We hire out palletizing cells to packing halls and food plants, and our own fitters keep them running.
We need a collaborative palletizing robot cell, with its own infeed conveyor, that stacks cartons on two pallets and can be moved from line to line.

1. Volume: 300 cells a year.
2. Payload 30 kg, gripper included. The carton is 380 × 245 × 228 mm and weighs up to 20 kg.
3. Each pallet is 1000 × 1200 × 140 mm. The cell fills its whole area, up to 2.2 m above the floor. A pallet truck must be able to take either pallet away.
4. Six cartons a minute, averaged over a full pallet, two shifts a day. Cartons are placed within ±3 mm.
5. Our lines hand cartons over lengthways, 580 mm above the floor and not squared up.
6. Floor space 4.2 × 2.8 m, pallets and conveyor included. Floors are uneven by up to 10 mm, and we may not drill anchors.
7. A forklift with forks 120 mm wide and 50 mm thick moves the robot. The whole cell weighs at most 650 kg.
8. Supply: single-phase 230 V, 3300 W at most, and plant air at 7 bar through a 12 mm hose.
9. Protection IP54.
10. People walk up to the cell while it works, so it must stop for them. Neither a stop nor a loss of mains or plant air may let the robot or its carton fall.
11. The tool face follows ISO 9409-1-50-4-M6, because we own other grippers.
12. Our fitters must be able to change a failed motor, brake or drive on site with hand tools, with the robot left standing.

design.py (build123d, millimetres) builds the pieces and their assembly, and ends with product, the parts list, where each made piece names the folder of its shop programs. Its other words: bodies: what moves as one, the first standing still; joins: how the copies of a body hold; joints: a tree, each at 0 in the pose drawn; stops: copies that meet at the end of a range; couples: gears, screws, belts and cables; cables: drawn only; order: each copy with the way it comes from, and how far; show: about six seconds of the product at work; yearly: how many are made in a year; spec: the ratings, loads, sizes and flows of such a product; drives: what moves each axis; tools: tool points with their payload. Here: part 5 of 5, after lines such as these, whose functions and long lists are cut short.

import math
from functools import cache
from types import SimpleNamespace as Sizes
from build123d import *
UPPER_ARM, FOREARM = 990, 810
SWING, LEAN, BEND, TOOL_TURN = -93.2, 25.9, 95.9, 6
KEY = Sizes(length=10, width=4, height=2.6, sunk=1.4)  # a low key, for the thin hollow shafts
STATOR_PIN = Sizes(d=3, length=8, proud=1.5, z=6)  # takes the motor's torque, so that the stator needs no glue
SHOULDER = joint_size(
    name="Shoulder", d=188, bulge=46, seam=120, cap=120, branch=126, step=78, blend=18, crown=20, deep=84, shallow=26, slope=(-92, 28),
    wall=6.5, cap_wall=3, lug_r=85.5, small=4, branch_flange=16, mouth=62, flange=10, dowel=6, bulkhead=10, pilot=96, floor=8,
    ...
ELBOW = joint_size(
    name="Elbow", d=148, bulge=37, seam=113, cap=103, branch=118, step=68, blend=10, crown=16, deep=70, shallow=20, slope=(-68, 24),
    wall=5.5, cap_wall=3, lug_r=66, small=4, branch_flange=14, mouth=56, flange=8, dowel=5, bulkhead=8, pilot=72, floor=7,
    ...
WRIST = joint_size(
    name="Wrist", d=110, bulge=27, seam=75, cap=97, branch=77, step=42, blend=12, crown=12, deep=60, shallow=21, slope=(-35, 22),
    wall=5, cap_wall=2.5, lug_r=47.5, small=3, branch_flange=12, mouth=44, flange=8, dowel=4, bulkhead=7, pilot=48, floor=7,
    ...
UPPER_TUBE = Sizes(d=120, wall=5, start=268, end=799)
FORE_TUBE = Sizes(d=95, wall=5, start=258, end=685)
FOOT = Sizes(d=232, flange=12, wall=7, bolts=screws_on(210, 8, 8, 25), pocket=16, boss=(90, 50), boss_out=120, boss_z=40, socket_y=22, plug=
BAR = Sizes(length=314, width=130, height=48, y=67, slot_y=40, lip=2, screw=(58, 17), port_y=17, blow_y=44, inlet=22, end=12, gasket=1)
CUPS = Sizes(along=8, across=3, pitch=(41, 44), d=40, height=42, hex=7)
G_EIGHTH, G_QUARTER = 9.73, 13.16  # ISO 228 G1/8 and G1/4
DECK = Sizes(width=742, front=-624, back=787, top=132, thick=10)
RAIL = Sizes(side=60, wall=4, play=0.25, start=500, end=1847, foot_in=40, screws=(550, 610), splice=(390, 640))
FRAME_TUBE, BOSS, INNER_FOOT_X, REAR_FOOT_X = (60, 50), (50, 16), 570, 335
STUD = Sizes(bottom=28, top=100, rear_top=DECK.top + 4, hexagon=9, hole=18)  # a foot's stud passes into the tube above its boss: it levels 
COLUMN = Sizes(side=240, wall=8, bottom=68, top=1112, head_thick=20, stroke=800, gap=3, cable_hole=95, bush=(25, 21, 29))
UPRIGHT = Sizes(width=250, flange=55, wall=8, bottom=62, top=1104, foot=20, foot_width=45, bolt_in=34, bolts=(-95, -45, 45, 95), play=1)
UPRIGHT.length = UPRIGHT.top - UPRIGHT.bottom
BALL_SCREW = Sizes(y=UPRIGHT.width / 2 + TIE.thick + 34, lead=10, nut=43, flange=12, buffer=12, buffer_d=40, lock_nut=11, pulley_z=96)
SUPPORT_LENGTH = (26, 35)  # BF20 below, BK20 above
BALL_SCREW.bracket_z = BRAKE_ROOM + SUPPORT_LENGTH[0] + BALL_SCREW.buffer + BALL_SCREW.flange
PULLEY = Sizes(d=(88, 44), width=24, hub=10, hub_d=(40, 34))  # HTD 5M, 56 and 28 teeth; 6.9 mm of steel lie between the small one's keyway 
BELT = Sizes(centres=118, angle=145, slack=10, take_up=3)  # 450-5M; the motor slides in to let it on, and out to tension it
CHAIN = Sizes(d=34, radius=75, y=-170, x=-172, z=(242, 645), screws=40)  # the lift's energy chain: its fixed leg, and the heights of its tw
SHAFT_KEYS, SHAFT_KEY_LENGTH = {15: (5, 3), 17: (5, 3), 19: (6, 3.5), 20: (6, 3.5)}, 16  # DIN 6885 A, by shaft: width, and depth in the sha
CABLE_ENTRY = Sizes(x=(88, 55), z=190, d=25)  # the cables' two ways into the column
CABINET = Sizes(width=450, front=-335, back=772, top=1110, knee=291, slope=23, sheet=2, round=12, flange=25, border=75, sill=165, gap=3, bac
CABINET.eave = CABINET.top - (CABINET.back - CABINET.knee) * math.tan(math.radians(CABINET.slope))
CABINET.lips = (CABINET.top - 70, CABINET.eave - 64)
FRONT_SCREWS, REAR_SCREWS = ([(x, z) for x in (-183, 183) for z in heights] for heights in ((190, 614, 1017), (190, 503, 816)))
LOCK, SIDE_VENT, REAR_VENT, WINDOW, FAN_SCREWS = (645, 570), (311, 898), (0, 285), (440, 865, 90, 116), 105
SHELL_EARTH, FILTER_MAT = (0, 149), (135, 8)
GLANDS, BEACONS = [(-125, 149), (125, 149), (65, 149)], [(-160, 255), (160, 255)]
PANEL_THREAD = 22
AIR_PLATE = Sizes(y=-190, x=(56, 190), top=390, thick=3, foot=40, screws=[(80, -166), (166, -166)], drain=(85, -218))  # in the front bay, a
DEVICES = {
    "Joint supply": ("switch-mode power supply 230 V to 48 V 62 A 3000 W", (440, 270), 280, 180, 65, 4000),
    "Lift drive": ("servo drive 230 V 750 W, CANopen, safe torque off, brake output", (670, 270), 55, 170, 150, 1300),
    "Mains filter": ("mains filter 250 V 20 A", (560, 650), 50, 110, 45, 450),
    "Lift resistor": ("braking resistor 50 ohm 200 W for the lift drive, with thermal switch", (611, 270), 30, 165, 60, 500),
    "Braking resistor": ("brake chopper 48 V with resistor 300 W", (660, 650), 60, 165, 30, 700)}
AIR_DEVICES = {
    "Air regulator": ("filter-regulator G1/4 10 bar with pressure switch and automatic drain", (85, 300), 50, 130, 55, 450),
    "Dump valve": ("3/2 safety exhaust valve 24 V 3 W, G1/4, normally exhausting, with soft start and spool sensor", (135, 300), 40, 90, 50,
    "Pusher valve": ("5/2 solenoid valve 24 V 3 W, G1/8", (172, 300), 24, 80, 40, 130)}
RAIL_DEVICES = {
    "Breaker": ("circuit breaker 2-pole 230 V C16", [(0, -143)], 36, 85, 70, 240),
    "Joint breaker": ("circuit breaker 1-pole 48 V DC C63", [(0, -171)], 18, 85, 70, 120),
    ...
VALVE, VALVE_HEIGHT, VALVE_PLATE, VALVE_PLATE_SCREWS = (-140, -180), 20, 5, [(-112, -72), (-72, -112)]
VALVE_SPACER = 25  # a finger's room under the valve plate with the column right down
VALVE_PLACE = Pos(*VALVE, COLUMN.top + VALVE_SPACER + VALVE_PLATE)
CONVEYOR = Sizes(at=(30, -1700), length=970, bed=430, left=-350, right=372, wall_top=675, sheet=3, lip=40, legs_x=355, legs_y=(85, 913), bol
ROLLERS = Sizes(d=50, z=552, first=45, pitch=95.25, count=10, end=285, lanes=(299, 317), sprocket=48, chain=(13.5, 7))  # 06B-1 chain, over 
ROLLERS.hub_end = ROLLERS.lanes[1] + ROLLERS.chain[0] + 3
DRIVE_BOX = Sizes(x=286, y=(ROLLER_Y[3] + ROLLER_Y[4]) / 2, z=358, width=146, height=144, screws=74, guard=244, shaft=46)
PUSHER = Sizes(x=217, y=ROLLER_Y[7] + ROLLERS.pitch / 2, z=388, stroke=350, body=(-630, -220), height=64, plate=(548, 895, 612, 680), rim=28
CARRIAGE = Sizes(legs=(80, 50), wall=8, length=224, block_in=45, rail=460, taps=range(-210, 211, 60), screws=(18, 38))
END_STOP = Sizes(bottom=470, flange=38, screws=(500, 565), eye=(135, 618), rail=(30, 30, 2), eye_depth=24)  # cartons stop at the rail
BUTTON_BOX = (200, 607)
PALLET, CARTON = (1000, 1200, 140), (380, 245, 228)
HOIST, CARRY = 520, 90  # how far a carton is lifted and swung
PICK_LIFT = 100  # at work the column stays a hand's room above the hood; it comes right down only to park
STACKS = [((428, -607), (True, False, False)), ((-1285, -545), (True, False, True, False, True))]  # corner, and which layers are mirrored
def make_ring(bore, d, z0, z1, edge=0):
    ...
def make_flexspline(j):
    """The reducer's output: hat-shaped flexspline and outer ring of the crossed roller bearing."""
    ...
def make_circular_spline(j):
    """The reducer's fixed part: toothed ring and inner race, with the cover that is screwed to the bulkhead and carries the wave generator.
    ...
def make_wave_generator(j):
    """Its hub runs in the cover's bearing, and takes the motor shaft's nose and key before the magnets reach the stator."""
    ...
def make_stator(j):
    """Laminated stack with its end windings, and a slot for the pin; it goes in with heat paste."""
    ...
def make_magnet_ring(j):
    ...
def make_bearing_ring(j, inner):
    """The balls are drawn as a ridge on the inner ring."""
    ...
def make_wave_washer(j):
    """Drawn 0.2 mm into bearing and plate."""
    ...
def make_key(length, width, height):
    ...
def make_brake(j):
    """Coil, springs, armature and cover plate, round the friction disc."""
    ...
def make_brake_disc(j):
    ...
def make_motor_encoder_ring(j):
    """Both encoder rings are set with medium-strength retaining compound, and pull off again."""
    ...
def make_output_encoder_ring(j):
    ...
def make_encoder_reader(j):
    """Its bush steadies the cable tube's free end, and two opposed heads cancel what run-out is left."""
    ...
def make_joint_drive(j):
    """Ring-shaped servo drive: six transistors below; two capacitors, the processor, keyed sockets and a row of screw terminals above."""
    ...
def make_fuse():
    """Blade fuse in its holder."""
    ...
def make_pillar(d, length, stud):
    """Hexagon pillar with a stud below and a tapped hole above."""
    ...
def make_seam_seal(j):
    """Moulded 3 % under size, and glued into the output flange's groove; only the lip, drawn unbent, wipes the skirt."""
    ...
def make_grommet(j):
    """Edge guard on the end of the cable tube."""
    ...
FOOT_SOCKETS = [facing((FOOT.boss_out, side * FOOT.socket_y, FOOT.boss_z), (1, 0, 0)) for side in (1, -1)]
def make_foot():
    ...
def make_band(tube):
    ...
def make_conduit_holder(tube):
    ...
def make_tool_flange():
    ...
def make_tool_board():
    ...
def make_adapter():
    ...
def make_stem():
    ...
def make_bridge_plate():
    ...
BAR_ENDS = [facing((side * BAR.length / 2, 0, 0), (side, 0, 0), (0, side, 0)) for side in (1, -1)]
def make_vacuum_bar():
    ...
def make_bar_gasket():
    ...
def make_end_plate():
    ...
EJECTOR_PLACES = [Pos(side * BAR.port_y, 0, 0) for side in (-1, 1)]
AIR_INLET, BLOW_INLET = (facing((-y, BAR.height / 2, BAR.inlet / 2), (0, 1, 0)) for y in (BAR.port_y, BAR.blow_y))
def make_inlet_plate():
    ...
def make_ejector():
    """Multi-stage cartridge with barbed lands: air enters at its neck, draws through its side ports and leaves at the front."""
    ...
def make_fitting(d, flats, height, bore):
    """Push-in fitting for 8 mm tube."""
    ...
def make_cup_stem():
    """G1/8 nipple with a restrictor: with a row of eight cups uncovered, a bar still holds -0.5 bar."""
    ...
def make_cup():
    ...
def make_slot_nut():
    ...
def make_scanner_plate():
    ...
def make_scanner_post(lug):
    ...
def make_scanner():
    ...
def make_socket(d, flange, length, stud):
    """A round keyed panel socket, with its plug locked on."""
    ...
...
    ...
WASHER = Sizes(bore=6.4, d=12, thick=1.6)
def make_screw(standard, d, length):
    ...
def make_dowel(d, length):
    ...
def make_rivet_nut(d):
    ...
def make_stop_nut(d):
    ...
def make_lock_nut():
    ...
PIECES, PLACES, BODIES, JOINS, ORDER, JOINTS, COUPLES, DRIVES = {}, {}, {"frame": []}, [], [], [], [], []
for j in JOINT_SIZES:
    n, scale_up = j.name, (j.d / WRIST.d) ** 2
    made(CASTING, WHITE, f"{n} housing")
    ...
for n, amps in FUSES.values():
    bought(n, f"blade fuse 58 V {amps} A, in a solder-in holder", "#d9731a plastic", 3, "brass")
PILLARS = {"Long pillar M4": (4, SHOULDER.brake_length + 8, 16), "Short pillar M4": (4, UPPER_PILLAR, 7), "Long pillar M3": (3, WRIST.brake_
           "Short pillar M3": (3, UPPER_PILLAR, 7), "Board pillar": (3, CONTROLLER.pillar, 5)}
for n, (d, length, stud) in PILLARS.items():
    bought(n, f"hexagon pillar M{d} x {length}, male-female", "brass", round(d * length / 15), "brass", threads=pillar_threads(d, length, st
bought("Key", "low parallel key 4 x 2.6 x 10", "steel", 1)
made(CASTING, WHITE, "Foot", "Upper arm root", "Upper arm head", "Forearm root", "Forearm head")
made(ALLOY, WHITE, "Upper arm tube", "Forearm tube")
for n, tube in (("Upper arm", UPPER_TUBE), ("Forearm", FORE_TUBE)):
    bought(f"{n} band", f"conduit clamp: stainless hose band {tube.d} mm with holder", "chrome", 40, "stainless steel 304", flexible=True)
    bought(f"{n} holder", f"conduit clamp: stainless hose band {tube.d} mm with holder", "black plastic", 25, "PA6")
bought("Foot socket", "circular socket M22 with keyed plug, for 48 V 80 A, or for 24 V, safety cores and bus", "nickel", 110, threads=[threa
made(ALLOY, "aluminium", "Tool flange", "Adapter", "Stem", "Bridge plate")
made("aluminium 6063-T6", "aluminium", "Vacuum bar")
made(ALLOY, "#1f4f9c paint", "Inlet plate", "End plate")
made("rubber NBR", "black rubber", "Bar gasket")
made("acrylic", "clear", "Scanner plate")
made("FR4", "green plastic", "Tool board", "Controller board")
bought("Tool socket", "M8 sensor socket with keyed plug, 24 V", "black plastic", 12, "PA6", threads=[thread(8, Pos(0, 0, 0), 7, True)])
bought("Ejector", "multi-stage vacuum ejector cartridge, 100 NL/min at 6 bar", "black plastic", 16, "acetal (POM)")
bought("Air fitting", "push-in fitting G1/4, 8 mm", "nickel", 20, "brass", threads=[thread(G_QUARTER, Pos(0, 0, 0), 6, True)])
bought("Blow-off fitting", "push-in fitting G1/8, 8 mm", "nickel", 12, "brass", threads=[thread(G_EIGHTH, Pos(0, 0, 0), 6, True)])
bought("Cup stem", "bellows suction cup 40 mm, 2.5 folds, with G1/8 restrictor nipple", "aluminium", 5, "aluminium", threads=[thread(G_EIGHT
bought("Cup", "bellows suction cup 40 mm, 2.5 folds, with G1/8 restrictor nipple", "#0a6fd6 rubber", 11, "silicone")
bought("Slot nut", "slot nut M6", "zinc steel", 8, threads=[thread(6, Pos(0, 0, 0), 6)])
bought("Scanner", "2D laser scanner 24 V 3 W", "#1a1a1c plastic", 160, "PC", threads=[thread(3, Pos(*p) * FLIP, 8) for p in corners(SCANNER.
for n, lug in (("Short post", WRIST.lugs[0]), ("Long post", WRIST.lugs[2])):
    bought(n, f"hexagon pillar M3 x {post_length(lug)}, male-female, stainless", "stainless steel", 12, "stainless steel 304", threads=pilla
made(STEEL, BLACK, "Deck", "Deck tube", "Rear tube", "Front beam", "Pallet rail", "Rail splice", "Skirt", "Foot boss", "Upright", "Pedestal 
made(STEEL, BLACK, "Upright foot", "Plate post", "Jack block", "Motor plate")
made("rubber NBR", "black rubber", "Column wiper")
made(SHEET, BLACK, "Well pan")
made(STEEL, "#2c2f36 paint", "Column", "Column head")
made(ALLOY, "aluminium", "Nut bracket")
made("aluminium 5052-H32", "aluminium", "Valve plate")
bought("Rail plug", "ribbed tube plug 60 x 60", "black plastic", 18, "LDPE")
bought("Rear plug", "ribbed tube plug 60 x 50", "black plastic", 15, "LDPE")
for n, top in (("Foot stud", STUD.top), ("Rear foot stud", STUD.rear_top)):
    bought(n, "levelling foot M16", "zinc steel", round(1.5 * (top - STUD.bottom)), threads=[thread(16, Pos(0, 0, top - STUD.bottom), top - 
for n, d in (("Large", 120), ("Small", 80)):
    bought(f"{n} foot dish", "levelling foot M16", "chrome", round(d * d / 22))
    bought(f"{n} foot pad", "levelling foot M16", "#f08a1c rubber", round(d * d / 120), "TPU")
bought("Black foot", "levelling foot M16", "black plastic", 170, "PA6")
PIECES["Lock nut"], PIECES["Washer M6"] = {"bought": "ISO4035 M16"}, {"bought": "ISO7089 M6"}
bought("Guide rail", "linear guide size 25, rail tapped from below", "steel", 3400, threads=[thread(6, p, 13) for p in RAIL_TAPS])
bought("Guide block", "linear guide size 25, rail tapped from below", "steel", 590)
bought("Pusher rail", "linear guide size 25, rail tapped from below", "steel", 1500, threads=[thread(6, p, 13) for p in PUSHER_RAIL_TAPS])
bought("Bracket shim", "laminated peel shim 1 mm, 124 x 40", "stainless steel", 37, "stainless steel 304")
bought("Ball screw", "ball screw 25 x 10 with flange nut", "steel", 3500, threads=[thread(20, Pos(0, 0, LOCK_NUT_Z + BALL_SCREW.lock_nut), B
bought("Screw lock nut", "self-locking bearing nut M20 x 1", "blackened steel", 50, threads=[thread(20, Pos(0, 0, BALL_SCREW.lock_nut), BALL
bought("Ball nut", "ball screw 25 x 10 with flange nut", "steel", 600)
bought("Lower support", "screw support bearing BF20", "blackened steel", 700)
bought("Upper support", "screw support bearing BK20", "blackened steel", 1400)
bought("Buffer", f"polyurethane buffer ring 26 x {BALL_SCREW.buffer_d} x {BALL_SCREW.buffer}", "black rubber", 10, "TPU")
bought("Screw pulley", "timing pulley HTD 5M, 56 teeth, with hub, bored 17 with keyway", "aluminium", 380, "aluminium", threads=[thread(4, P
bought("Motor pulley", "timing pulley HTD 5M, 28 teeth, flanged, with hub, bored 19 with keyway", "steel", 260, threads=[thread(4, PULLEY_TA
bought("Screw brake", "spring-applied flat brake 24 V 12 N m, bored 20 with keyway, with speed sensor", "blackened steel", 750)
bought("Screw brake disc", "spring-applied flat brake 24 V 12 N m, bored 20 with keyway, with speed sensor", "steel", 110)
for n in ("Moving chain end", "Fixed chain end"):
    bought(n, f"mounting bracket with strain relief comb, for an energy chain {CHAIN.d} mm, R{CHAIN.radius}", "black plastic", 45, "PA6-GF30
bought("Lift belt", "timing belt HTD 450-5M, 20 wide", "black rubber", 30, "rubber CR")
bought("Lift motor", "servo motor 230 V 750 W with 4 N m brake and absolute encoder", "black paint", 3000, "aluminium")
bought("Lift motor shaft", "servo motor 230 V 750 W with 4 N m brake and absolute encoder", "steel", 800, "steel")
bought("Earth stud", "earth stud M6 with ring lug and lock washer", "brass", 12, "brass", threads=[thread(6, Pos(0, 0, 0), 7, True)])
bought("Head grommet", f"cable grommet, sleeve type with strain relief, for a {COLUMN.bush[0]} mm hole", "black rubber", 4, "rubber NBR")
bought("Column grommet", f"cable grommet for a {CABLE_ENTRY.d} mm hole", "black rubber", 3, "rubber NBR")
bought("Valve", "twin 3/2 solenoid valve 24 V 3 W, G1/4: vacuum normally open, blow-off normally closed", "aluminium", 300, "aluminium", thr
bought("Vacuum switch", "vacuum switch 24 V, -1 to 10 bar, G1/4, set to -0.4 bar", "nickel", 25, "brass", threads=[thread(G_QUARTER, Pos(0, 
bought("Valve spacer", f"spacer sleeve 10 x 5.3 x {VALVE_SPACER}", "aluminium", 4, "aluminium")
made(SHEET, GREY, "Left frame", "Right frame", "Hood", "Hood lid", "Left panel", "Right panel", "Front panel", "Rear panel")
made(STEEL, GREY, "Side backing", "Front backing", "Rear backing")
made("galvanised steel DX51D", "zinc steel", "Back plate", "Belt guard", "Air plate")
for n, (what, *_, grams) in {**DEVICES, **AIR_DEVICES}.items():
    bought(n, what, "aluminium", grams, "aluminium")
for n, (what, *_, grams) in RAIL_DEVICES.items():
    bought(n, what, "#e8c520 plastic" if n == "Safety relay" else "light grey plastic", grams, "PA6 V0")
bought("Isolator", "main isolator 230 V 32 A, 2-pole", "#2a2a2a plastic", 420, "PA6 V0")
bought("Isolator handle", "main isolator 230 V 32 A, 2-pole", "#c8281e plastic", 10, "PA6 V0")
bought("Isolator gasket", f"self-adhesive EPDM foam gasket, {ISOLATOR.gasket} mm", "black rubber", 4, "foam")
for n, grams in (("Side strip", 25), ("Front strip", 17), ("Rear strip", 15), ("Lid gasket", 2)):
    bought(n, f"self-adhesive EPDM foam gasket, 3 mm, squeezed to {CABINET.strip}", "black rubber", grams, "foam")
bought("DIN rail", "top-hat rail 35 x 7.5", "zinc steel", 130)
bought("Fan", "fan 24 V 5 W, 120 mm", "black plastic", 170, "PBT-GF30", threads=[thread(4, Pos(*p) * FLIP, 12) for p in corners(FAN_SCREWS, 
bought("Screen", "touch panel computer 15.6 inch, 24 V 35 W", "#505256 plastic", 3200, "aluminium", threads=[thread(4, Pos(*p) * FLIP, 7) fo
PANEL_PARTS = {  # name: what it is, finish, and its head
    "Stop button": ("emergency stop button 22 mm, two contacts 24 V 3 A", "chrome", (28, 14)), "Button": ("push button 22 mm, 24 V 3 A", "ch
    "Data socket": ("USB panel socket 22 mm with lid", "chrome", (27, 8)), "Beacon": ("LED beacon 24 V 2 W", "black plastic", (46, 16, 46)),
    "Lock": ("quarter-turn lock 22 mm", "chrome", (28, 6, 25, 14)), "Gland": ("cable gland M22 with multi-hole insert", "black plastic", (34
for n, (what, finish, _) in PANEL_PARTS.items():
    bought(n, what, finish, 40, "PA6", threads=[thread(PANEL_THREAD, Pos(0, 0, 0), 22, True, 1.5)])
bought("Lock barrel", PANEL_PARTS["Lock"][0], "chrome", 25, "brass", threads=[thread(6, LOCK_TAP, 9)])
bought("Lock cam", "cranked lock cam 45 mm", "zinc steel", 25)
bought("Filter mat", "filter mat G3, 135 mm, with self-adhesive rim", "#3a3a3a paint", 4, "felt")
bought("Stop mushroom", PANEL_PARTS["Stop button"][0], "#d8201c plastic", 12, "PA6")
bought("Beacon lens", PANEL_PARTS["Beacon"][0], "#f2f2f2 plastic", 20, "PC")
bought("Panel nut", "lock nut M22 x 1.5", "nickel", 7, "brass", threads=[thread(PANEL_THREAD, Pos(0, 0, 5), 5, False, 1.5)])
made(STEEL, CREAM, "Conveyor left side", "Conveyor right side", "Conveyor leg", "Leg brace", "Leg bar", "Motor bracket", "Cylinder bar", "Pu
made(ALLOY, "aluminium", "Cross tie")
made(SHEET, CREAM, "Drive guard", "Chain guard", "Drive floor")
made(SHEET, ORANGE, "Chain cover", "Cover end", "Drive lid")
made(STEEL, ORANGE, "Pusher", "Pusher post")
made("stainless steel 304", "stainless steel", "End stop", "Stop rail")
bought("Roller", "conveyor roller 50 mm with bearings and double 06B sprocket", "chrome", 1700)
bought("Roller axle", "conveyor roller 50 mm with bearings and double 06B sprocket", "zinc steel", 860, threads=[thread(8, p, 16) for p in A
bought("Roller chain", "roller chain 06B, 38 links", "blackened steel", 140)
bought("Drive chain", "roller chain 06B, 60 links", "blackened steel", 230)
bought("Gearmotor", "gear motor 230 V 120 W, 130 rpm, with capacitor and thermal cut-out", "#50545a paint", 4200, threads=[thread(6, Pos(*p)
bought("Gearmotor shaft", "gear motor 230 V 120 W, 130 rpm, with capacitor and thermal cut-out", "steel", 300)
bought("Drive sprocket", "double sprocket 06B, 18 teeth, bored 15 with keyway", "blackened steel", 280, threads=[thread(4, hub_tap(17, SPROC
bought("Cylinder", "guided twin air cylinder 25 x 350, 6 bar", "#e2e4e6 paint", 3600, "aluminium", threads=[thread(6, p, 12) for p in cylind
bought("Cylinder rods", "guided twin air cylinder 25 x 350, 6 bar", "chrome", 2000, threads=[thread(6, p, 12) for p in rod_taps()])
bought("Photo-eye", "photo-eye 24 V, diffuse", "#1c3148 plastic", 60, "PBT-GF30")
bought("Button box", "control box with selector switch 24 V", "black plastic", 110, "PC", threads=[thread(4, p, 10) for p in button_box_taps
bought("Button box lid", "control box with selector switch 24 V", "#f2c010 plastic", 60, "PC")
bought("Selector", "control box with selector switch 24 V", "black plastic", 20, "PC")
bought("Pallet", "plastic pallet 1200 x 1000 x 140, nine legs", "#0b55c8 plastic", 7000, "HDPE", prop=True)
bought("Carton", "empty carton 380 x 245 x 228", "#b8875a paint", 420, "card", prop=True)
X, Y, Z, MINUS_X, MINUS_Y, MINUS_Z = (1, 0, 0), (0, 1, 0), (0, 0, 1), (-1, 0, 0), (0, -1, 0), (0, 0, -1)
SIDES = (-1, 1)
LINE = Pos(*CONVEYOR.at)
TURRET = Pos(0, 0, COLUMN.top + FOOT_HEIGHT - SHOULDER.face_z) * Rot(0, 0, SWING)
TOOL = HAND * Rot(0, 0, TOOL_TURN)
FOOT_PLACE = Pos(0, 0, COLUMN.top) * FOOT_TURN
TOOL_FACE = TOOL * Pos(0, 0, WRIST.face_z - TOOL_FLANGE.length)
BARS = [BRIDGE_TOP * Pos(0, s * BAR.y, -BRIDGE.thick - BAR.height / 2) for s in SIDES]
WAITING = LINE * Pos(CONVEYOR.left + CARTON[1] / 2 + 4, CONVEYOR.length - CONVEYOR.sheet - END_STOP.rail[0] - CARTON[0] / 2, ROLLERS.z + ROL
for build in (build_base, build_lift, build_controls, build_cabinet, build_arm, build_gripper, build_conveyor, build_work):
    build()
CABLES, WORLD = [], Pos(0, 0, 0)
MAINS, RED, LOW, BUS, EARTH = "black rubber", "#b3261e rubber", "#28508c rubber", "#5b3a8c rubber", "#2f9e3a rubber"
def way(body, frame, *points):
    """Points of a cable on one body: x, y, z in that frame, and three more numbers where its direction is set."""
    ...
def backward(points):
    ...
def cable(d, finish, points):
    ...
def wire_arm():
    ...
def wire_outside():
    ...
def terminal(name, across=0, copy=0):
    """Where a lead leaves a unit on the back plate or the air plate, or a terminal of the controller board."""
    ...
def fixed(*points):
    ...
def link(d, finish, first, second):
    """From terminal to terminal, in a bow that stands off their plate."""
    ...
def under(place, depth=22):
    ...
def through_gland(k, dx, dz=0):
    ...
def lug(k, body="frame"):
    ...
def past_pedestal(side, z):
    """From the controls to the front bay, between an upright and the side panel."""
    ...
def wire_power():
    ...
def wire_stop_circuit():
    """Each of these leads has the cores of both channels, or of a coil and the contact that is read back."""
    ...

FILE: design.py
def wire_console():
    for k, place in enumerate(HOOD_HOLES[2:4]):  # start, and brake release
        cable(4, LOW, terminal("input", 1 + k) + fixed((-50 - 6 * k, 460, 690)) + under(place))
    for k, place in enumerate(HOOD_HOLES[6:]):
        cable(4, LOW, terminal("output", 1 + k) + fixed((-30 - 6 * k, 300, 700), (-10 - 6 * k, 270, 960)) + under(place))
    for place, side in zip(HOOD_HOLES[4:6], SIDES):
        cable(4, "black rubber", backward(under(SCREEN_PLACE * Pos(side * 60, -70), 40)) + under(place))
    cable(5, LOW, terminal("RS-485") + fixed((-40, 400, 720)) + under(SCREEN_PLACE, 40))
    cable(5, LOW, terminal("Control supply", 6) + fixed((-45, 570, 640)) + under(SCREEN_PLACE * Pos(0, 40), 40))
    for finish, start, dy in ((RED, terminal("output", 0), 0), ("black rubber", terminal("output", 7), 4)):  # fan
        cable(2, finish, start + fixed((60, 300, 640 + dy), (120, 240, 700 + dy), (205, 262 + dy, 790), (210, 290 + dy, SIDE_VENT[1] - 60, *Z)))


def wire_air():
    """The plant's air comes in by a gland of its own. The vacuum's air is tapped before the dump valve, so that a stop drops no carton."""
    regulator, (_, _, width, height, depth, _) = DEVICE_PLACES["Air regulator"], AIR_DEVICES["Air regulator"]
    cable(12, "clear", way("frame", regulator, (-width / 2, 30, depth / 2, *MINUS_X)) + fixed((15, -220, 280, *MINUS_Z), (45, -235, 195)) + through_gland(2, 0) + fixed((165, -525, 139), (270, -608, 139)))
    cable(6, "clear", way("frame", regulator, (0, -height / 2, depth / 2, *MINUS_Y)) + fixed((*AIR_PLATE.drain, DECK.top - 30, *MINUS_Z)))  # condensate, through the deck
    link(6, "clear", terminal("Air regulator", 16), terminal("Dump valve", -10))
    link(6, "clear", terminal("Dump valve", 10), terminal("Pusher valve", -6))
    for start, z, goal in ((("input", 7), 465, ("Air regulator", -16)), (("output", 5), 435, ("Pusher valve", 6))):
        end = terminal(*goal)
        cable(4, LOW, terminal(*start) + past_pedestal(1, z) + fixed((205, -230, z - 30), (end[0][1].X + 15, -295, 320)) + backward(end))


def wire_column():
    """48 V and earth on the right; on the left the air, and one cable for 24 V, safety cores, valve, vacuum switch and bus.
    They hang in the energy chain, enter the column's front, and leave by its head. The 48 V runs as two single chain cores, which share a sleeve from the head to the plug."""
    hole, top, left, right, low = COLUMN.cable_hole, COLUMN.top, CHAIN.x, CHAIN.x + 2 * CHAIN.radius, CHAIN.z[0] - 13

    def chain(dx=0, dy=0):
        return (fixed((left + dx, CHAIN.y + dy, CHAIN.z[1] - 13, *MINUS_Z))
                + way("column", WORLD, (left + dx, CHAIN.y + dy, low, *MINUS_Z), (left + CHAIN.radius, CHAIN.y + dy, low - CHAIN.radius + dx, *X), (right - dx, CHAIN.y + dy, low, *Z)))

    def from_controls(start, z):
        return start + past_pedestal(-1, z)

    def plug(k):
        return way("column", FOOT_PLACE * FOOT_SOCKETS[k], (0, 0, FOOT.plug + 20, *MINUS_Z), (0, 0, FOOT.plug, *MINUS_Z))

    cable(CHAIN.d, "black plastic", chain())  # the chain itself, drawn round
    cores = fixed((-20, 330, 690, *MINUS_X))
    for source in (("Arm breaker", 12), ("Safety relay", -21), ("CAN", 1), ("output", 3), ("output", 4), ("input", 4)):
        cable(3, LOW, terminal(*source) + cores)
    for d, finish, start, (dx, dy), entry, lane, goal in (
            (7, RED, from_controls(terminal("Inrush limiter", 18), 780), (-3.5, -7), 0, 6, []),
            (7, "black rubber", from_controls(terminal("Inrush limiter", 10), 765), (3.5, -7), 0, -1, []),
            (4, EARTH, from_controls(terminal("Terminal row", 20), 750), (11, -3), 0, -7, way("column", WORLD, (hole, -hole - 22, top + 24), (hole + 2, -hole - 20, top + 7)) + lug(1, "column")),
            (10, "#26222e rubber", from_controls(cores, 730), (-6, 6), 1, 4.5,
             way("column", WORLD, (-90, -hole, top + 26, *Z), (-80, -hole - 35, top + 56, *MINUS_Y), (-84, -235, top + 42, *MINUS_Y), (-54, -266, top + 40, *X)) + plug(1)),
            (8, "clear", terminal("Air regulator") + fixed((50, -295, 330), (-110, -260, 740)), (6, 6), 1, -5,
             way("column", VALVE_PLACE, (32, 105, 38), (4, 100, 26), (0, 70, VALVE_HEIGHT / 2, *MINUS_Y), (0, 50, VALVE_HEIGHT / 2, *MINUS_Y)))):
        x, out, z = CABLE_ENTRY.x[entry] + lane, (hole, -hole)[entry] + lane, CABLE_ENTRY.z
        cable(d, finish, start + fixed((left + dx, CHAIN.y + dy, CHAIN.z[1] + 40, *MINUS_Z)) + chain(dx, dy)
              + way("column", WORLD, (right - dx, CHAIN.y + dy, CHAIN.z[0] + 13, *Z), ((right + x) / 2, CHAIN.y + dy, z + 105, *X), (x, CHAIN.y - 5, z + 55, *MINUS_Z), (x, -130, z, *Y), (x, -100, z, *Y),
                    (out / 2, -50, 340, *Z), (out, -hole, 1000, *Z), (out, -hole, top + 2, *Z)) + goal)
    cable(14, "black rubber", way("column", WORLD, (hole + 2.5, -hole, top + 2, *Z), (hole + 5, -hole - 45, top + 40, *MINUS_Y), (hole + 8, -235, top + 40, *MINUS_Y), (62, -276, top + 40, *MINUS_X)) + plug(0))
    for port, dz in (((0, -50, VALVE_HEIGHT / 2, *MINUS_Y), -4.5), ((0, -8, VALVE_HEIGHT, *Z), 4.5)):  # vacuum and blow-off, into the conduit
        cable(8, "clear", way("column", VALVE_PLACE, port, *([(0, -40, VALVE_HEIGHT + 28, *MINUS_Y)] if dz > 0 else []))
              + way("column", WORLD, (-100, -295, 1152 + dz), (90, -295, 1156 + dz), (148, -215, 1166 + dz), (95, -175, 1172 + dz, -1, 0, 0.1)))
    for lead in ((35, 16, VALVE_HEIGHT / 2), (41, SWITCH_PORT.position.Y, VALVE_HEIGHT / 2)):  # the coils' and the vacuum switch's cores, into the cable beside them
        cable(4, "black rubber", way("column", VALVE_PLACE, (*lead, *X), (56, lead[1] + 8, 15, *Y)))


def wire_conveyor():
    """Over the front of the deck."""
    for d, finish, start, dx, dz, goal in (
            (6, MAINS, ("Motor relay", -12), -4, -1.5, way("frame", LINE, (-60, 900, 300), (20, 500, 340), (DRIVE_BOX.x - 155, DRIVE_BOX.y, DRIVE_BOX.z, *X))),
            (4, LOW, ("input", 6), 1, -5, way("frame", LINE, (-100, 985, 420), (-40, 955, 455), (0, 955, 560), (END_STOP.eye[0] - 18, 955, END_STOP.eye[1], *X))),
            (4, LOW, ("input", 5), 5, -2, way("frame", LINE, (-250, 1000, 330), (-385, 990, 330), (-425, 900, 330), (-410, 400, 345), (-400, BUTTON_BOX[0], 480, *Z), (-400, BUTTON_BOX[0], BUTTON_BOX[1] - 36, *Z))),
            (3, EARTH, ("Terminal row", 17), 0.8, 0, way("frame", LINE, (-60, 1000, 380), (-10, 965, CONVEYOR.bed + 6)) + lug(2)),
            (4, "clear", ("Pusher valve", 0), -2, 4.5, way("frame", LINE, (-200, 990, 290), (-240, 860, 320), (-260, PUSHER.y + 55, PUSHER.z, *MINUS_Y))),
            (4, "clear", ("Pusher valve", 3), 3.5, 3.5, way("frame", LINE, (-260, 1010, 300), (-420, 985, 360), (-590, 880, 390), (-600, PUSHER.y + 55, PUSHER.z, *MINUS_Y)))):
        inside = fixed((130, -290, 225 + 5 * dz), (-80, -240, 170 + 3 * dz)) if start[0] in AIR_DEVICES else past_pedestal(-1, 380 + 8 * dz) + fixed((-205, -215, 300 + 8 * dz))
        cable(d, finish, terminal(*start) + inside + through_gland(0, dx, dz) + fixed((GLANDS[0][0] + 6 * dx, -560, 175 + 3 * dz, 0, -1, 0.4)) + goal)


for wire in (wire_arm, wire_outside, wire_power, wire_stop_circuit, wire_console, wire_air, wire_column, wire_conveyor):
    wire()


def reach_for(x, y, z):
    """The joint values that bring the cups, square and level, to that place with the column down."""
    aside = SHOULDER.face_z - SHOULDER.branch + ELBOW.branch - ELBOW.face_z + WRIST.face_z - WRIST.branch
    drop = TOOL.position.Z - BARS[0].position.Z + BAR.height / 2 + CUPS.hex + CUPS.height
    out, up = math.sqrt(x * x + y * y - aside * aside), z + drop - TURRET.position.Z
    swing = math.degrees(math.atan2(y, x) - math.atan2(aside, out))
    bend = math.acos((out * out + up * up - UPPER_ARM ** 2 - FOREARM ** 2) / (2 * UPPER_ARM * FOREARM))
    lean = math.degrees(math.atan2(out, up) - math.atan2(FOREARM * math.sin(bend), UPPER_ARM + FOREARM * math.cos(bend)))
    bend = math.degrees(bend)
    return {"J1": swing - SWING, "J2": lean - LEAN, "J3": bend - BEND, "J5": LEAN + BEND - lean - bend, "J6": -90 - swing - TOOL_TURN}


PICK = reach_for(WAITING.position.X, WAITING.position.Y, WAITING.position.Z + CARTON[2] + 0.5 - PICK_LIFT)
SET_DOWN = PALLET[2] + len(STACKS[0][1]) * CARTON[2] - WAITING.position.Z + 0.5
SHOW = [{"move": {**PICK, "lift": PICK_LIFT + 150, "conveyor": 720}, "seconds": 1.3}, {"move": {"lift": PICK_LIFT}, "seconds": 0.6},
        {"move": {"lift": PICK_LIFT + HOIST, "carton.slide": HOIST}, "seconds": 1.3}, {"move": {"J1": PICK["J1"] + CARRY, "carton.turn": CARRY}, "seconds": 1.2},
        {"move": {"lift": PICK_LIFT + SET_DOWN, "carton.slide": SET_DOWN}, "seconds": 0.9},
        {"move": {"lift": HOIST, "J2": 0, "J3": 0, "J5": 0, "pusher": PUSHER.stroke}, "seconds": 1},
        {"move": {"J1": 0, "J4": 25, "J6": 90, "pusher": 0}, "seconds": 1}, {"move": {"lift": 0, "J4": 0, "J6": 0}, "seconds": 1.2}]


# In each bar, air drives two ejectors; they draw from the cups through the chamber, and blow out at the front
MOUTHS = {"in": AIR_INLET * Pos(0, 0, 4), "out": EJECTOR_PLACES[0] * Pos(0, 0, 18)}
FLOWS = [{"of": "air", "bar": 6, "bore": 3, **{mouth: [round(v, 1) for v in (plate * at).position] for mouth, at in MOUTHS.items()}}
         for plate in (bar * BAR_ENDS[0] * Pos(0, 0, BAR.gasket) for bar in BARS)]


def copies(name, piece):
    return [place * piece for place in PLACES[name]]


if __name__ == "__main__":
    assembly = Compound(children=[
        *copies("Deck", make_deck()),  # Deck
        *copies("Deck tube", make_deck_tube()),  # Deck tube
        *copies("Rear tube", make_rear_tube()),  # Rear tube
        *copies("Front beam", make_front_beam()),  # Front beam
        *copies("Skirt", make_skirt()),  # Skirt
        *copies("Rail splice", make_rail_splice()),  # Rail splice
        *copies("Foot boss", make_foot_boss()),  # Foot boss
        *copies("Plate post", make_plate_post()),  # Plate post
        *copies("Jack block", make_jack_block()),  # Jack block
        *copies("Upright", make_upright()),  # Upright
        *copies("Upright foot", make_upright_foot()),  # Upright foot
        *copies("Cap screw M10x30", make_screw("ISO4762", 10, 30)),  # Cap screw M10x30
        *copies("Pedestal tie", make_pedestal_tie()),  # Pedestal tie
        *copies("Bearing tie", make_bearing_tie()),  # Bearing tie
        *copies("Well pan", make_well_pan()),  # Well pan
        *copies("Foot stud", make_foot_stud(STUD.top)),  # Foot stud
        *copies("Rear foot stud", make_foot_stud(STUD.rear_top)),  # Rear foot stud
        *copies("Lock nut", make_lock_nut()),  # Lock nut
        *copies("Large foot dish", make_foot_dish(120)),  # Large foot dish
        *copies("Large foot pad", make_foot_pad(120)),  # Large foot pad
        *copies("Rear plug", make_tube_plug(*FRAME_TUBE, 3)),  # Rear plug
        *copies("Pallet rail", make_pallet_rail()),  # Pallet rail
        *copies("Rail plug", make_tube_plug(RAIL.side, RAIL.side, RAIL.wall)),  # Rail plug
        *copies("Rivet nut M8", make_rivet_nut(8)),  # Rivet nut M8
        *copies("Small foot dish", make_foot_dish(80)),  # Small foot dish
        *copies("Small foot pad", make_foot_pad(80)),  # Small foot pad
        *copies("Black foot", make_black_foot()),  # Black foot
        *copies("Button screw M8x20", make_screw("ISO7380", 8, 20)),  # Button screw M8x20
        *copies("Column", make_column()),  # Column
        *copies("Column head", make_column_head()),  # Column head
        *copies("Head grommet", make_head_grommet()),  # Head grommet
        *copies("Column grommet", make_column_grommet()),  # Column grommet
        *copies("Bracket shim", make_bracket_shim()),  # Bracket shim
        *copies("Guide block", make_guide_block()),  # Guide block
        *copies("Cap screw M6x20", make_screw("ISO4762", 6, 20)),  # Cap screw M6x20
        *copies("Guide rail", make_guide_rail(UPRIGHT.length, RAIL_TAPS)),  # Guide rail
        *copies("Moving chain end", make_chain_end(-CHAIN.y - COLUMN.side / 2)),  # Moving chain end
        *copies("Fixed chain end", make_chain_end(-CHAIN.y - UPRIGHT.width / 2)),  # Fixed chain end
        *copies("Button screw M5x10", make_screw("ISO7380", 5, 10)),  # Button screw M5x10
        *copies("Screw brake", make_screw_brake()),  # Screw brake
        *copies("Screw brake disc", make_screw_brake_disc()),  # Screw brake disc
        *copies("Ball screw", make_ball_screw()),  # Ball screw
        *copies("Ball nut", make_ball_nut()),  # Ball nut
        *copies("Nut bracket", make_nut_bracket()),  # Nut bracket
        *copies("Lower support", make_screw_support(SUPPORT_LENGTH[0], SUPPORT_SCREWS[0])),  # Lower support
        *copies("Upper support", make_screw_support(SUPPORT_LENGTH[1], SUPPORT_SCREWS[1])),  # Upper support
        *copies("Buffer", make_ring(26, BALL_SCREW.buffer_d, 0, BALL_SCREW.buffer)),  # Buffer
        *copies("Screw pulley", make_pulley(0, 17, flanged=False)),  # Screw pulley
        *copies("Cap screw M6x25", make_screw("ISO4762", 6, 25)),  # Cap screw M6x25
        *copies("Screw lock nut", make_screw_lock_nut()),  # Screw lock nut
        *copies("Key 5x5", make_key(SHAFT_KEY_LENGTH, 5, 5)),  # Key 5x5
        *copies("Set screw M4x5", make_screw("ISO4026", 4, 5)),  # Set screw M4x5
        *copies("Cap screw M8x45", make_screw("ISO4762", 8, 45)),  # Cap screw M8x45
        *copies("Cap screw M8x25", make_screw("ISO4762", 8, 25)),  # Cap screw M8x25
        *copies("Lift motor", make_lift_motor()),  # Lift motor
        *copies("Lift motor shaft", make_lift_motor_shaft()),  # Lift motor shaft
        *copies("Motor plate", make_motor_plate()),  # Motor plate
        *copies("Cap screw M5x35", make_screw("ISO4762", 5, 35)),  # Cap screw M5x35
        *copies("Cap screw M8x18", make_screw("ISO4762", 8, 18)),  # Cap screw M8x18
        *copies("Motor pulley", make_pulley(1, 19, flanged=True)),  # Motor pulley
        *copies("Lift belt", make_loop([d / 2 for d in PULLEY.d], BELT.centres, 2, 20)),  # Lift belt
        *copies("Key 6x6", make_key(SHAFT_KEY_LENGTH, 6, 6)),  # Key 6x6
        *copies("Stop nut M6", make_stop_nut(6)),  # Stop nut M6
        *copies("Belt guard", make_belt_guard()),  # Belt guard
        *copies("Button screw M6x10", make_screw("ISO7380", 6, 10)),  # Button screw M6x10
        *copies("Back plate", make_back_plate()),  # Back plate
        *copies("Joint supply", make_device(*DEVICES["Joint supply"][2:5])),  # Joint supply
        *copies("Button screw M4x6", make_screw("ISO7380", 4, 6)),  # Button screw M4x6
        *copies("Lift drive", make_device(*DEVICES["Lift drive"][2:5])),  # Lift drive
        *copies("Mains filter", make_device(*DEVICES["Mains filter"][2:5])),  # Mains filter
        *copies("Braking resistor", make_device(*DEVICES["Braking resistor"][2:5])),  # Braking resistor
        *copies("Lift resistor", make_device(*DEVICES["Lift resistor"][2:5])),  # Lift resistor
        *copies("Air plate", make_air_plate()),  # Air plate
        *copies("Air regulator", make_device(*AIR_DEVICES["Air regulator"][2:5])),  # Air regulator
        *copies("Dump valve", make_device(*AIR_DEVICES["Dump valve"][2:5])),  # Dump valve
        *copies("Pusher valve", make_device(*AIR_DEVICES["Pusher valve"][2:5])),  # Pusher valve
        *copies("Isolator handle", make_isolator_handle()),  # Isolator handle
        *copies("Isolator", make_isolator()),  # Isolator
        *copies("Isolator gasket", make_isolator_gasket()),  # Isolator gasket
        *copies("DIN rail", make_din_rail()),  # DIN rail
        *copies("Breaker", make_rail_device(*RAIL_DEVICES["Breaker"][2:5])),  # Breaker
        *copies("Joint breaker", make_rail_device(*RAIL_DEVICES["Joint breaker"][2:5])),  # Joint breaker
        *copies("Control supply", make_rail_device(*RAIL_DEVICES["Control supply"][2:5])),  # Control supply
        *copies("Safety relay", make_rail_device(*RAIL_DEVICES["Safety relay"][2:5])),  # Safety relay
        *copies("Contactor", make_rail_device(*RAIL_DEVICES["Contactor"][2:5])),  # Contactor
        *copies("Arm breaker", make_rail_device(*RAIL_DEVICES["Arm breaker"][2:5])),  # Arm breaker
        *copies("Inrush limiter", make_rail_device(*RAIL_DEVICES["Inrush limiter"][2:5])),  # Inrush limiter
        *copies("Conveyor contactor", make_rail_device(*RAIL_DEVICES["Conveyor contactor"][2:5])),  # Conveyor contactor
        *copies("Motor relay", make_rail_device(*RAIL_DEVICES["Motor relay"][2:5])),  # Motor relay
        *copies("Terminal row", make_rail_device(*RAIL_DEVICES["Terminal row"][2:5])),  # Terminal row
        *copies("Board pillar", make_pillar(*PILLARS["Board pillar"])),  # Board pillar
        *copies("Controller board", make_controller_board()),  # Controller board
        *copies("Cap screw M3x6", make_screw("ISO4762", 3, 6)),  # Cap screw M3x6
        *copies("Earth stud", make_earth_stud()),  # Earth stud
        *copies("Cap screw M6x12", make_screw("ISO4762", 6, 12)),  # Cap screw M6x12
        *copies("Left frame", make_left_frame()),  # Left frame
        *copies("Right frame", make_right_frame()),  # Right frame
        *copies("Hood", make_hood()),  # Hood
        *copies("Hood lid", make_hood_lid()),  # Hood lid
        *copies("Lid gasket", make_lid_gasket()),  # Lid gasket
        *copies("Column wiper", make_column_wiper()),  # Column wiper
        *copies("Side backing", make_side_backing()),  # Side backing
        *copies("Front backing", make_front_backing()),  # Front backing
        *copies("Rear backing", make_rear_backing()),  # Rear backing
        *copies("Screen", make_screen()),  # Screen
        *copies("Button screw M4x8", make_screw("ISO7380", 4, 8)),  # Button screw M4x8
        *copies("Stop button", make_panel_part(*PANEL_PARTS["Stop button"][2])),  # Stop button
        *copies("Stop mushroom", make_dome(40, 22, 16)),  # Stop mushroom
        *copies("Panel nut", make_panel_nut()),  # Panel nut
        *copies("Button", make_panel_part(*PANEL_PARTS["Button"][2])),  # Button
        *copies("Data socket", make_panel_part(*PANEL_PARTS["Data socket"][2])),  # Data socket
        *copies("Beacon", make_panel_part(*PANEL_PARTS["Beacon"][2])),  # Beacon
        *copies("Beacon lens", make_dome(44, 24, 42, cap=18)),  # Beacon lens
        *copies("Gland", make_panel_part(*PANEL_PARTS["Gland"][2])),  # Gland
        *copies("Lock", make_panel_part(*PANEL_PARTS["Lock"][2])),  # Lock
        *copies("Lock barrel", make_lock_barrel()),  # Lock barrel
        *copies("Lock cam", make_lock_cam()),  # Lock cam
        *copies("Button screw M6x8", make_screw("ISO7380", 6, 8)),  # Button screw M6x8
        *copies("Left panel", make_left_panel()),  # Left panel
        *copies("Filter mat", make_ring(0, FILTER_MAT[0], 0, FILTER_MAT[1])),  # Filter mat
        *copies("Right panel", make_right_panel()),  # Right panel
        *copies("Fan", make_fan()),  # Fan
        *copies("Button screw M4x10", make_screw("ISO7380", 4, 10)),  # Button screw M4x10
        *copies("Front panel", make_front_panel()),  # Front panel
        *copies("Rear panel", make_rear_panel()),  # Rear panel
        *copies("Side strip", make_side_strip()),  # Side strip
        *copies("Front strip", make_end_strip(CABINET.lips[0], FRONT_SCREWS)),  # Front strip
        *copies("Rear strip", make_end_strip(CABINET.lips[1], REAR_SCREWS)),  # Rear strip
        *copies("Shoulder housing", make_shoulder_housing()),  # Shoulder housing
        *copies("Elbow housing", make_elbow_housing()),  # Elbow housing
        *copies("Wrist housing", make_wrist_housing()),  # Wrist housing
        *copies("Foot", make_foot()),  # Foot
        *copies("Dowel 6x16", make_dowel(6, 16)),  # Dowel 6x16
        *copies("Foot socket", make_socket(PANEL_THREAD, 34, FOOT.plug, 7)),  # Foot socket
        *copies("Valve plate", make_valve_plate()),  # Valve plate
        *copies("Button screw M5x12", make_screw("ISO7380", 5, 12)),  # Button screw M5x12
        *copies("Valve", make_valve()),  # Valve
        *copies("Valve spacer", make_ring(5.3, 10, 0, VALVE_SPACER)),  # Valve spacer
        *copies("Cap screw M5x40", make_screw("ISO4762", 5, 40)),  # Cap screw M5x40
        *copies("Vacuum switch", make_vacuum_switch()),  # Vacuum switch
        *copies("Cap screw M4x25", make_screw("ISO4762", 4, 25)),  # Cap screw M4x25
        *copies("Shoulder output flange", make_shoulder_output_flange()),  # Shoulder output flange
        *copies("Shoulder cable tube", make_shoulder_cable_tube()),  # Shoulder cable tube
        *copies("Shoulder seam seal", make_seam_seal(SHOULDER)),  # Shoulder seam seal
        *copies("Shoulder flexspline", make_flexspline(SHOULDER)),  # Shoulder flexspline
        *copies("Shoulder wave generator", make_wave_generator(SHOULDER)),  # Shoulder wave generator
        *copies("Shoulder circular spline", make_circular_spline(SHOULDER)),  # Shoulder circular spline
        *copies("Cap screw M6x55", make_screw("ISO4762", 6, 55)),  # Cap screw M6x55

        *copies("Shoulder carrier", make_shoulder_carrier()),  # Shoulder carrier
        *copies("Dowel 3x8", make_dowel(STATOR_PIN.d, STATOR_PIN.length)),  # Dowel 3x8
        *copies("Cap screw M8x30", make_screw("ISO4762", 8, 30)),  # Cap screw M8x30
        *copies("Shoulder stator", make_stator(SHOULDER)),  # Shoulder stator
        *copies("Shoulder motor shaft", make_shoulder_motor_shaft()),  # Shoulder motor shaft
        *copies("Shoulder magnet ring", make_magnet_ring(SHOULDER)),  # Shoulder magnet ring
        *copies("Shoulder bearing inner", make_bearing_ring(SHOULDER, inner=True)),  # Shoulder bearing inner
        *copies("Shoulder bearing outer", make_bearing_ring(SHOULDER, inner=False)),  # Shoulder bearing outer
        *copies("Key", make_key(KEY.length, KEY.width, KEY.height)),  # Key
        *copies("Shoulder bearing plate", make_shoulder_bearing_plate()),  # Shoulder bearing plate
        *copies("Shoulder motor encoder ring", make_motor_encoder_ring(SHOULDER)),  # Shoulder motor encoder ring
        *copies("Shoulder output encoder ring", make_output_encoder_ring(SHOULDER)),  # Shoulder output encoder ring
        *copies("Shoulder grommet", make_grommet(SHOULDER)),  # Shoulder grommet
        *copies("Shoulder wave washer", make_wave_washer(SHOULDER)),  # Shoulder wave washer
        *copies("Long pillar M4", make_pillar(*PILLARS["Long pillar M4"])),  # Long pillar M4
        *copies("Shoulder brake", make_brake(SHOULDER)),  # Shoulder brake
        *copies("Shoulder brake disc", make_brake_disc(SHOULDER)),  # Shoulder brake disc
        *copies("Cap screw M4x35", make_screw("ISO4762", 4, 35)),  # Cap screw M4x35
        *copies("Shoulder encoder reader", make_encoder_reader(SHOULDER)),  # Shoulder encoder reader
        *copies("Short pillar M4", make_pillar(*PILLARS["Short pillar M4"])),  # Short pillar M4
        *copies("Shoulder drive", make_joint_drive(SHOULDER)),  # Shoulder drive
        *copies("Elbow fuse", make_fuse()),  # Elbow fuse
        *copies("Wrist fuse", make_fuse()),  # Wrist fuse
        *copies("Tool fuse", make_fuse()),  # Tool fuse
        *copies("Cap screw M4x8", make_screw("ISO4762", 4, 8)),  # Cap screw M4x8
        *copies("Shoulder cap", make_shoulder_cap()),  # Shoulder cap
        *copies("Cap screw M4x10", make_screw("ISO4762", 4, 10)),  # Cap screw M4x10
        *copies("Upper arm tube", make_upper_arm_tube()),  # Upper arm tube
        *copies("Upper arm root", make_upper_arm_root()),  # Upper arm root
        *copies("Sunk screw M5x12", make_screw("ISO10642", 5, 12)),  # Sunk screw M5x12
        *copies("Upper arm head", make_upper_arm_head()),  # Upper arm head
        *copies("Elbow output flange", make_elbow_output_flange()),  # Elbow output flange
        *copies("Elbow cable tube", make_elbow_cable_tube()),  # Elbow cable tube
        *copies("Elbow seam seal", make_seam_seal(ELBOW)),  # Elbow seam seal
        *copies("Elbow flexspline", make_flexspline(ELBOW)),  # Elbow flexspline
        *copies("Elbow wave generator", make_wave_generator(ELBOW)),  # Elbow wave generator
        *copies("Dowel 5x14", make_dowel(5, 14)),  # Dowel 5x14
        *copies("Elbow circular spline", make_circular_spline(ELBOW)),  # Elbow circular spline
        *copies("Cap screw M5x45", make_screw("ISO4762", 5, 45)),  # Cap screw M5x45
        *copies("Elbow carrier", make_elbow_carrier()),  # Elbow carrier
        *copies("Elbow stator", make_stator(ELBOW)),  # Elbow stator
        *copies("Elbow motor shaft", make_elbow_motor_shaft()),  # Elbow motor shaft
        *copies("Elbow magnet ring", make_magnet_ring(ELBOW)),  # Elbow magnet ring
        *copies("Elbow bearing inner", make_bearing_ring(ELBOW, inner=True)),  # Elbow bearing inner
        *copies("Elbow bearing outer", make_bearing_ring(ELBOW, inner=False)),  # Elbow bearing outer
        *copies("Elbow bearing plate", make_elbow_bearing_plate()),  # Elbow bearing plate
        *copies("Elbow motor encoder ring", make_motor_encoder_ring(ELBOW)),  # Elbow motor encoder ring
        *copies("Elbow output encoder ring", make_output_encoder_ring(ELBOW)),  # Elbow output encoder ring
        *copies("Elbow grommet", make_grommet(ELBOW)),  # Elbow grommet
        *copies("Elbow wave washer", make_wave_washer(ELBOW)),  # Elbow wave washer
        *copies("Elbow brake", make_brake(ELBOW)),  # Elbow brake
        *copies("Elbow brake disc", make_brake_disc(ELBOW)),  # Elbow brake disc
        *copies("Elbow encoder reader", make_encoder_reader(ELBOW)),  # Elbow encoder reader
        *copies("Elbow drive", make_joint_drive(ELBOW)),  # Elbow drive
        *copies("Elbow cap", make_elbow_cap()),  # Elbow cap
        *copies("Forearm root", make_forearm_root()),  # Forearm root
        *copies("Forearm tube", make_forearm_tube()),  # Forearm tube
        *copies("Forearm head", make_forearm_head()),  # Forearm head
        *copies("Cap screw M5x20", make_screw("ISO4762", 5, 20)),  # Cap screw M5x20
        *copies("Wrist output flange", make_wrist_output_flange()),  # Wrist output flange
        *copies("Wrist cable tube", make_wrist_cable_tube()),  # Wrist cable tube
        *copies("Wrist seam seal", make_seam_seal(WRIST)),  # Wrist seam seal
        *copies("Wrist flexspline", make_flexspline(WRIST)),  # Wrist flexspline
        *copies("Wrist wave generator", make_wave_generator(WRIST)),  # Wrist wave generator
        *copies("Dowel 4x12", make_dowel(4, 12)),  # Dowel 4x12
        *copies("Wrist circular spline", make_circular_spline(WRIST)),  # Wrist circular spline
        *copies("Wrist carrier", make_wrist_carrier()),  # Wrist carrier
        *copies("Cap screw M4x20", make_screw("ISO4762", 4, 20)),  # Cap screw M4x20
        *copies("Wrist stator", make_stator(WRIST)),  # Wrist stator
        *copies("Wrist motor shaft", make_wrist_motor_shaft()),  # Wrist motor shaft
        *copies("Wrist magnet ring", make_magnet_ring(WRIST)),  # Wrist magnet ring
        *copies("Wrist bearing inner", make_bearing_ring(WRIST, inner=True)),  # Wrist bearing inner
        *copies("Wrist bearing outer", make_bearing_ring(WRIST, inner=False)),  # Wrist bearing outer
        *copies("Wrist bearing plate", make_wrist_bearing_plate()),  # Wrist bearing plate
        *copies("Wrist motor encoder ring", make_motor_encoder_ring(WRIST)),  # Wrist motor encoder ring
        *copies("Wrist output encoder ring", make_output_encoder_ring(WRIST)),  # Wrist output encoder ring
        *copies("Wrist grommet", make_grommet(WRIST)),  # Wrist grommet
        *copies("Wrist wave washer", make_wave_washer(WRIST)),  # Wrist wave washer
        *copies("Long pillar M3", make_pillar(*PILLARS["Long pillar M3"])),  # Long pillar M3
        *copies("Wrist brake", make_brake(WRIST)),  # Wrist brake
        *copies("Wrist brake disc", make_brake_disc(WRIST)),  # Wrist brake disc
        *copies("Cap screw M3x25", make_screw("ISO4762", 3, 25)),  # Cap screw M3x25
        *copies("Wrist encoder reader", make_encoder_reader(WRIST)),  # Wrist encoder reader
        *copies("Short pillar M3", make_pillar(*PILLARS["Short pillar M3"])),  # Short pillar M3
        *copies("Wrist drive", make_joint_drive(WRIST)),  # Wrist drive
        *copies("Wrist cap", make_wrist_cap()),  # Wrist cap
        *copies("Cap screw M3x10", make_screw("ISO4762", 3, 10)),  # Cap screw M3x10
        *copies("Tool flange", make_tool_flange()),  # Tool flange
        *copies("Tool socket", make_socket(8, 12, 26, 7)),  # Tool socket
        *copies("Tool board", make_tool_board()),  # Tool board
        *copies("Cap screw M2.5x6", make_screw("ISO4762", 2.5, 6)),  # Cap screw M2.5x6
        *copies("Short post", make_scanner_post(WRIST.lugs[0])),  # Short post
        *copies("Long post", make_scanner_post(WRIST.lugs[2])),  # Long post
        *copies("Scanner plate", make_scanner_plate()),  # Scanner plate
        *copies("Scanner", make_scanner()),  # Scanner
        *copies("Cap screw M3x12", make_screw("ISO4762", 3, 12)),  # Cap screw M3x12
        *copies("Upper arm band", make_band(UPPER_TUBE)),  # Upper arm band
        *copies("Upper arm holder", make_conduit_holder(UPPER_TUBE)),  # Upper arm holder
        *copies("Forearm band", make_band(FORE_TUBE)),  # Forearm band
        *copies("Forearm holder", make_conduit_holder(FORE_TUBE)),  # Forearm holder
        *copies("Bridge plate", make_bridge_plate()),  # Bridge plate
        *copies("Washer M6", make_ring(WASHER.bore, WASHER.d, 0, WASHER.thick)),  # Washer M6
        *copies("Inlet plate", make_inlet_plate()),  # Inlet plate
        *copies("Ejector", make_ejector()),  # Ejector
        *copies("Air fitting", make_fitting(G_QUARTER, 17, 20, 6)),  # Air fitting
        *copies("Blow-off fitting", make_fitting(G_EIGHTH, 14, 16, 5)),  # Blow-off fitting
        *copies("Set screw M8x8", make_screw("ISO4026", 8, 8)),  # Set screw M8x8
        *copies("Cup stem", make_cup_stem()),  # Cup stem
        *copies("Cup", make_cup()),  # Cup
        *copies("Vacuum bar", make_vacuum_bar()),  # Vacuum bar
        *copies("Slot nut", make_slot_nut()),  # Slot nut
        *copies("Bar gasket", make_bar_gasket()),  # Bar gasket
        *copies("Cap screw M5x30", make_screw("ISO4762", 5, 30)),  # Cap screw M5x30
        *copies("End plate", make_end_plate()),  # End plate
        *copies("Cap screw M6x18", make_screw("ISO4762", 6, 18)),  # Cap screw M6x18
        *copies("Dowel 6x12", make_dowel(6, 12)),  # Dowel 6x12
        *copies("Adapter", make_adapter()),  # Adapter
        *copies("Stem", make_stem()),  # Stem
        *copies("Conveyor leg", make_conveyor_leg()),  # Conveyor leg
        *copies("Leg brace", make_leg_brace()),  # Leg brace
        *copies("Leg bar", make_leg_bar()),  # Leg bar
        *copies("Conveyor right side", make_conveyor_right_side()),  # Conveyor right side
        *copies("Motor bracket", make_motor_bracket()),  # Motor bracket
        *copies("Chain guard", make_chain_guard()),  # Chain guard
        *copies("Drive floor", make_drive_floor()),  # Drive floor
        *copies("Conveyor left side", make_conveyor_left_side()),  # Conveyor left side
        *copies("Side gusset", make_side_gusset()),  # Side gusset
        *copies("Cross tie", make_cross_tie()),  # Cross tie
        *copies("Cylinder bar", make_cylinder_bar()),  # Cylinder bar
        *copies("Button screw M8x12", make_screw("ISO7380", 8, 12)),  # Button screw M8x12
        *copies("End stop", make_end_stop()),  # End stop
        *copies("Stop rail", make_stop_rail()),  # Stop rail
        *copies("Button screw M6x16", make_screw("ISO7380", 6, 16)),  # Button screw M6x16
        *copies("Photo-eye", make_photo_eye()),  # Photo-eye
        *copies("Button screw M4x12", make_screw("ISO7380", 4, 12)),  # Button screw M4x12
        *copies("Stop nut M4", make_stop_nut(4)),  # Stop nut M4
        *copies("Pusher carriage", make_pusher_carriage()),  # Pusher carriage
        *copies("Pusher rail", make_guide_rail(CARRIAGE.rail, PUSHER_RAIL_TAPS)),  # Pusher rail
        *copies("Button screw M6x20", make_screw("ISO7380", 6, 20)),  # Button screw M6x20
        *copies("Cylinder", make_cylinder()),  # Cylinder
        *copies("Cylinder rods", make_cylinder_rods()),  # Cylinder rods
        *copies("Gearmotor", make_gearmotor()),  # Gearmotor
        *copies("Gearmotor shaft", make_gearmotor_shaft()),  # Gearmotor shaft
        *copies("Drive sprocket", make_drive_sprocket()),  # Drive sprocket
        *copies("Cap screw M6x16", make_screw("ISO4762", 6, 16)),  # Cap screw M6x16
        *copies("Roller", make_roller()),  # Roller
        *copies("Roller axle", make_roller_axle()),  # Roller axle
        *copies("Button screw M8x16", make_screw("ISO7380", 8, 16)),  # Button screw M8x16
        *copies("Drive chain", make_loop([ROLLERS.sprocket / 2] * 2, math.hypot(ROLLERS.pitch / 2, ROLLERS.z - DRIVE_BOX.z), *ROLLERS.chain[::-1])),  # Drive chain
        *copies("Roller chain", make_loop([ROLLERS.sprocket / 2] * 2, ROLLERS.pitch, *ROLLERS.chain[::-1])),  # Roller chain
        *copies("Pusher", make_pusher()),  # Pusher
        *copies("Pusher post", make_pusher_post()),  # Pusher post
        *copies("Rivet nut M5", make_rivet_nut(5)),  # Rivet nut M5
        *copies("Chain cover", make_chain_cover()),  # Chain cover
        *copies("Cover end", make_cover_end()),  # Cover end
        *copies("Drive lid", make_drive_lid()),  # Drive lid
        *copies("Drive guard", make_drive_guard()),  # Drive guard
        *copies("Button box", make_button_box(-36, 0, tapped=True)),  # Button box
        *copies("Button box lid", make_button_box(0, 36)),  # Button box lid
        *copies("Selector", make_dome(30, 20, 28)),  # Selector
        *copies("Pallet", make_pallet()),  # Pallet
        *copies("Carton", make_carton()),  # Carton
    ])

product = {
    "name": "Portable carton palletizer, 30 kg class",
    "yearly": 300,
    "pieces": PIECES,
    "bodies": BODIES,
    "joins": JOINS,
    "joints": JOINTS,
    "stops": [{"joint": "lift", "at": 0, "between": ["Ball nut-1", "Buffer-1"]}, {"joint": "lift", "at": COLUMN.stroke, "between": ["Ball nut-1", "Buffer-2"]},
              {"joint": "pusher", "at": 0, "between": ["Cylinder rods-1", "Cylinder-1"]}, {"joint": "pusher", "at": PUSHER.stroke, "between": ["Cylinder rods-1", "Cylinder-1"]}],
    "couples": COUPLES,
    "drives": DRIVES,
    "tools": [{"on": "Tool flange-1", "at": list(TOOL_FACE.position), "payload_kg": 30}],
    # Supply rails, and what hangs on them:
    #   230 V 15 A from the gland, by isolator, breaker and filter: joint supply, control supply, lift drive with its braking resistor,
    #     and the conveyor's gear motor by its fuse, two contactors and the motor relay.
    #   48 V 62 A from the joint supply, by its C63 breaker, two contactors and the inrush limiter: brake chopper, then up the column to the foot's first socket,
    #     and from drive to drive as far as J6. Where the wire steps down it is fused: 40 A after J2, 20 A after J4.
    #     The controller plans moves to 50 A for the arm as a whole (2400 W), and to 33 A (1600 W) while the lift hoists, so the joints do not all have top speed and rated torque at once.
    #   24 V 10 A from the control supply: controller board, safety relay, screen, fan, beacons, buttons, valves, vacuum switch, button box;
    #     and by the B6 arm breaker and the foot's second socket: the drives' logic, encoders and brakes, and behind a 1 A fuse the tool board and the scanner.
    # Each joint's motor, brake and two encoders hang on its own ring drive (80, 50 and 20 A at peak); the lift's motor, encoder, both brakes and the screw's sensor on the lift drive.
    # The bus runs from the controller to the lift drive and through all joints to the tool board, which feeds and reads the scanner.
    # The stop button, the scanner's two outputs (by their own cores) and a light curtain, where the site needs one, open the safety relay. Without the controller it then drops
    #   both arm contactors, both conveyor contactors, the torque of all seven drives and the dump valve, and all brakes fall in. It reads the contactors back, and waits for the reset button.
    # The 24 V stays on in a stop: the release button frees one brake at a time. Without current the valve keeps the vacuum on; nothing is hoisted until the vacuum switch has closed.
    # Deck, shell, column, conveyor and lift motor each have their own earth wire. Mains cord and air hose are cut short on the deck
    "cables": CABLES,
    "order": ORDER,
    "show": SHOW,
    "spec": {"grams": 550000, "volts": 230, "watts": 3300, "ip": 54, "flows": FLOWS},
}
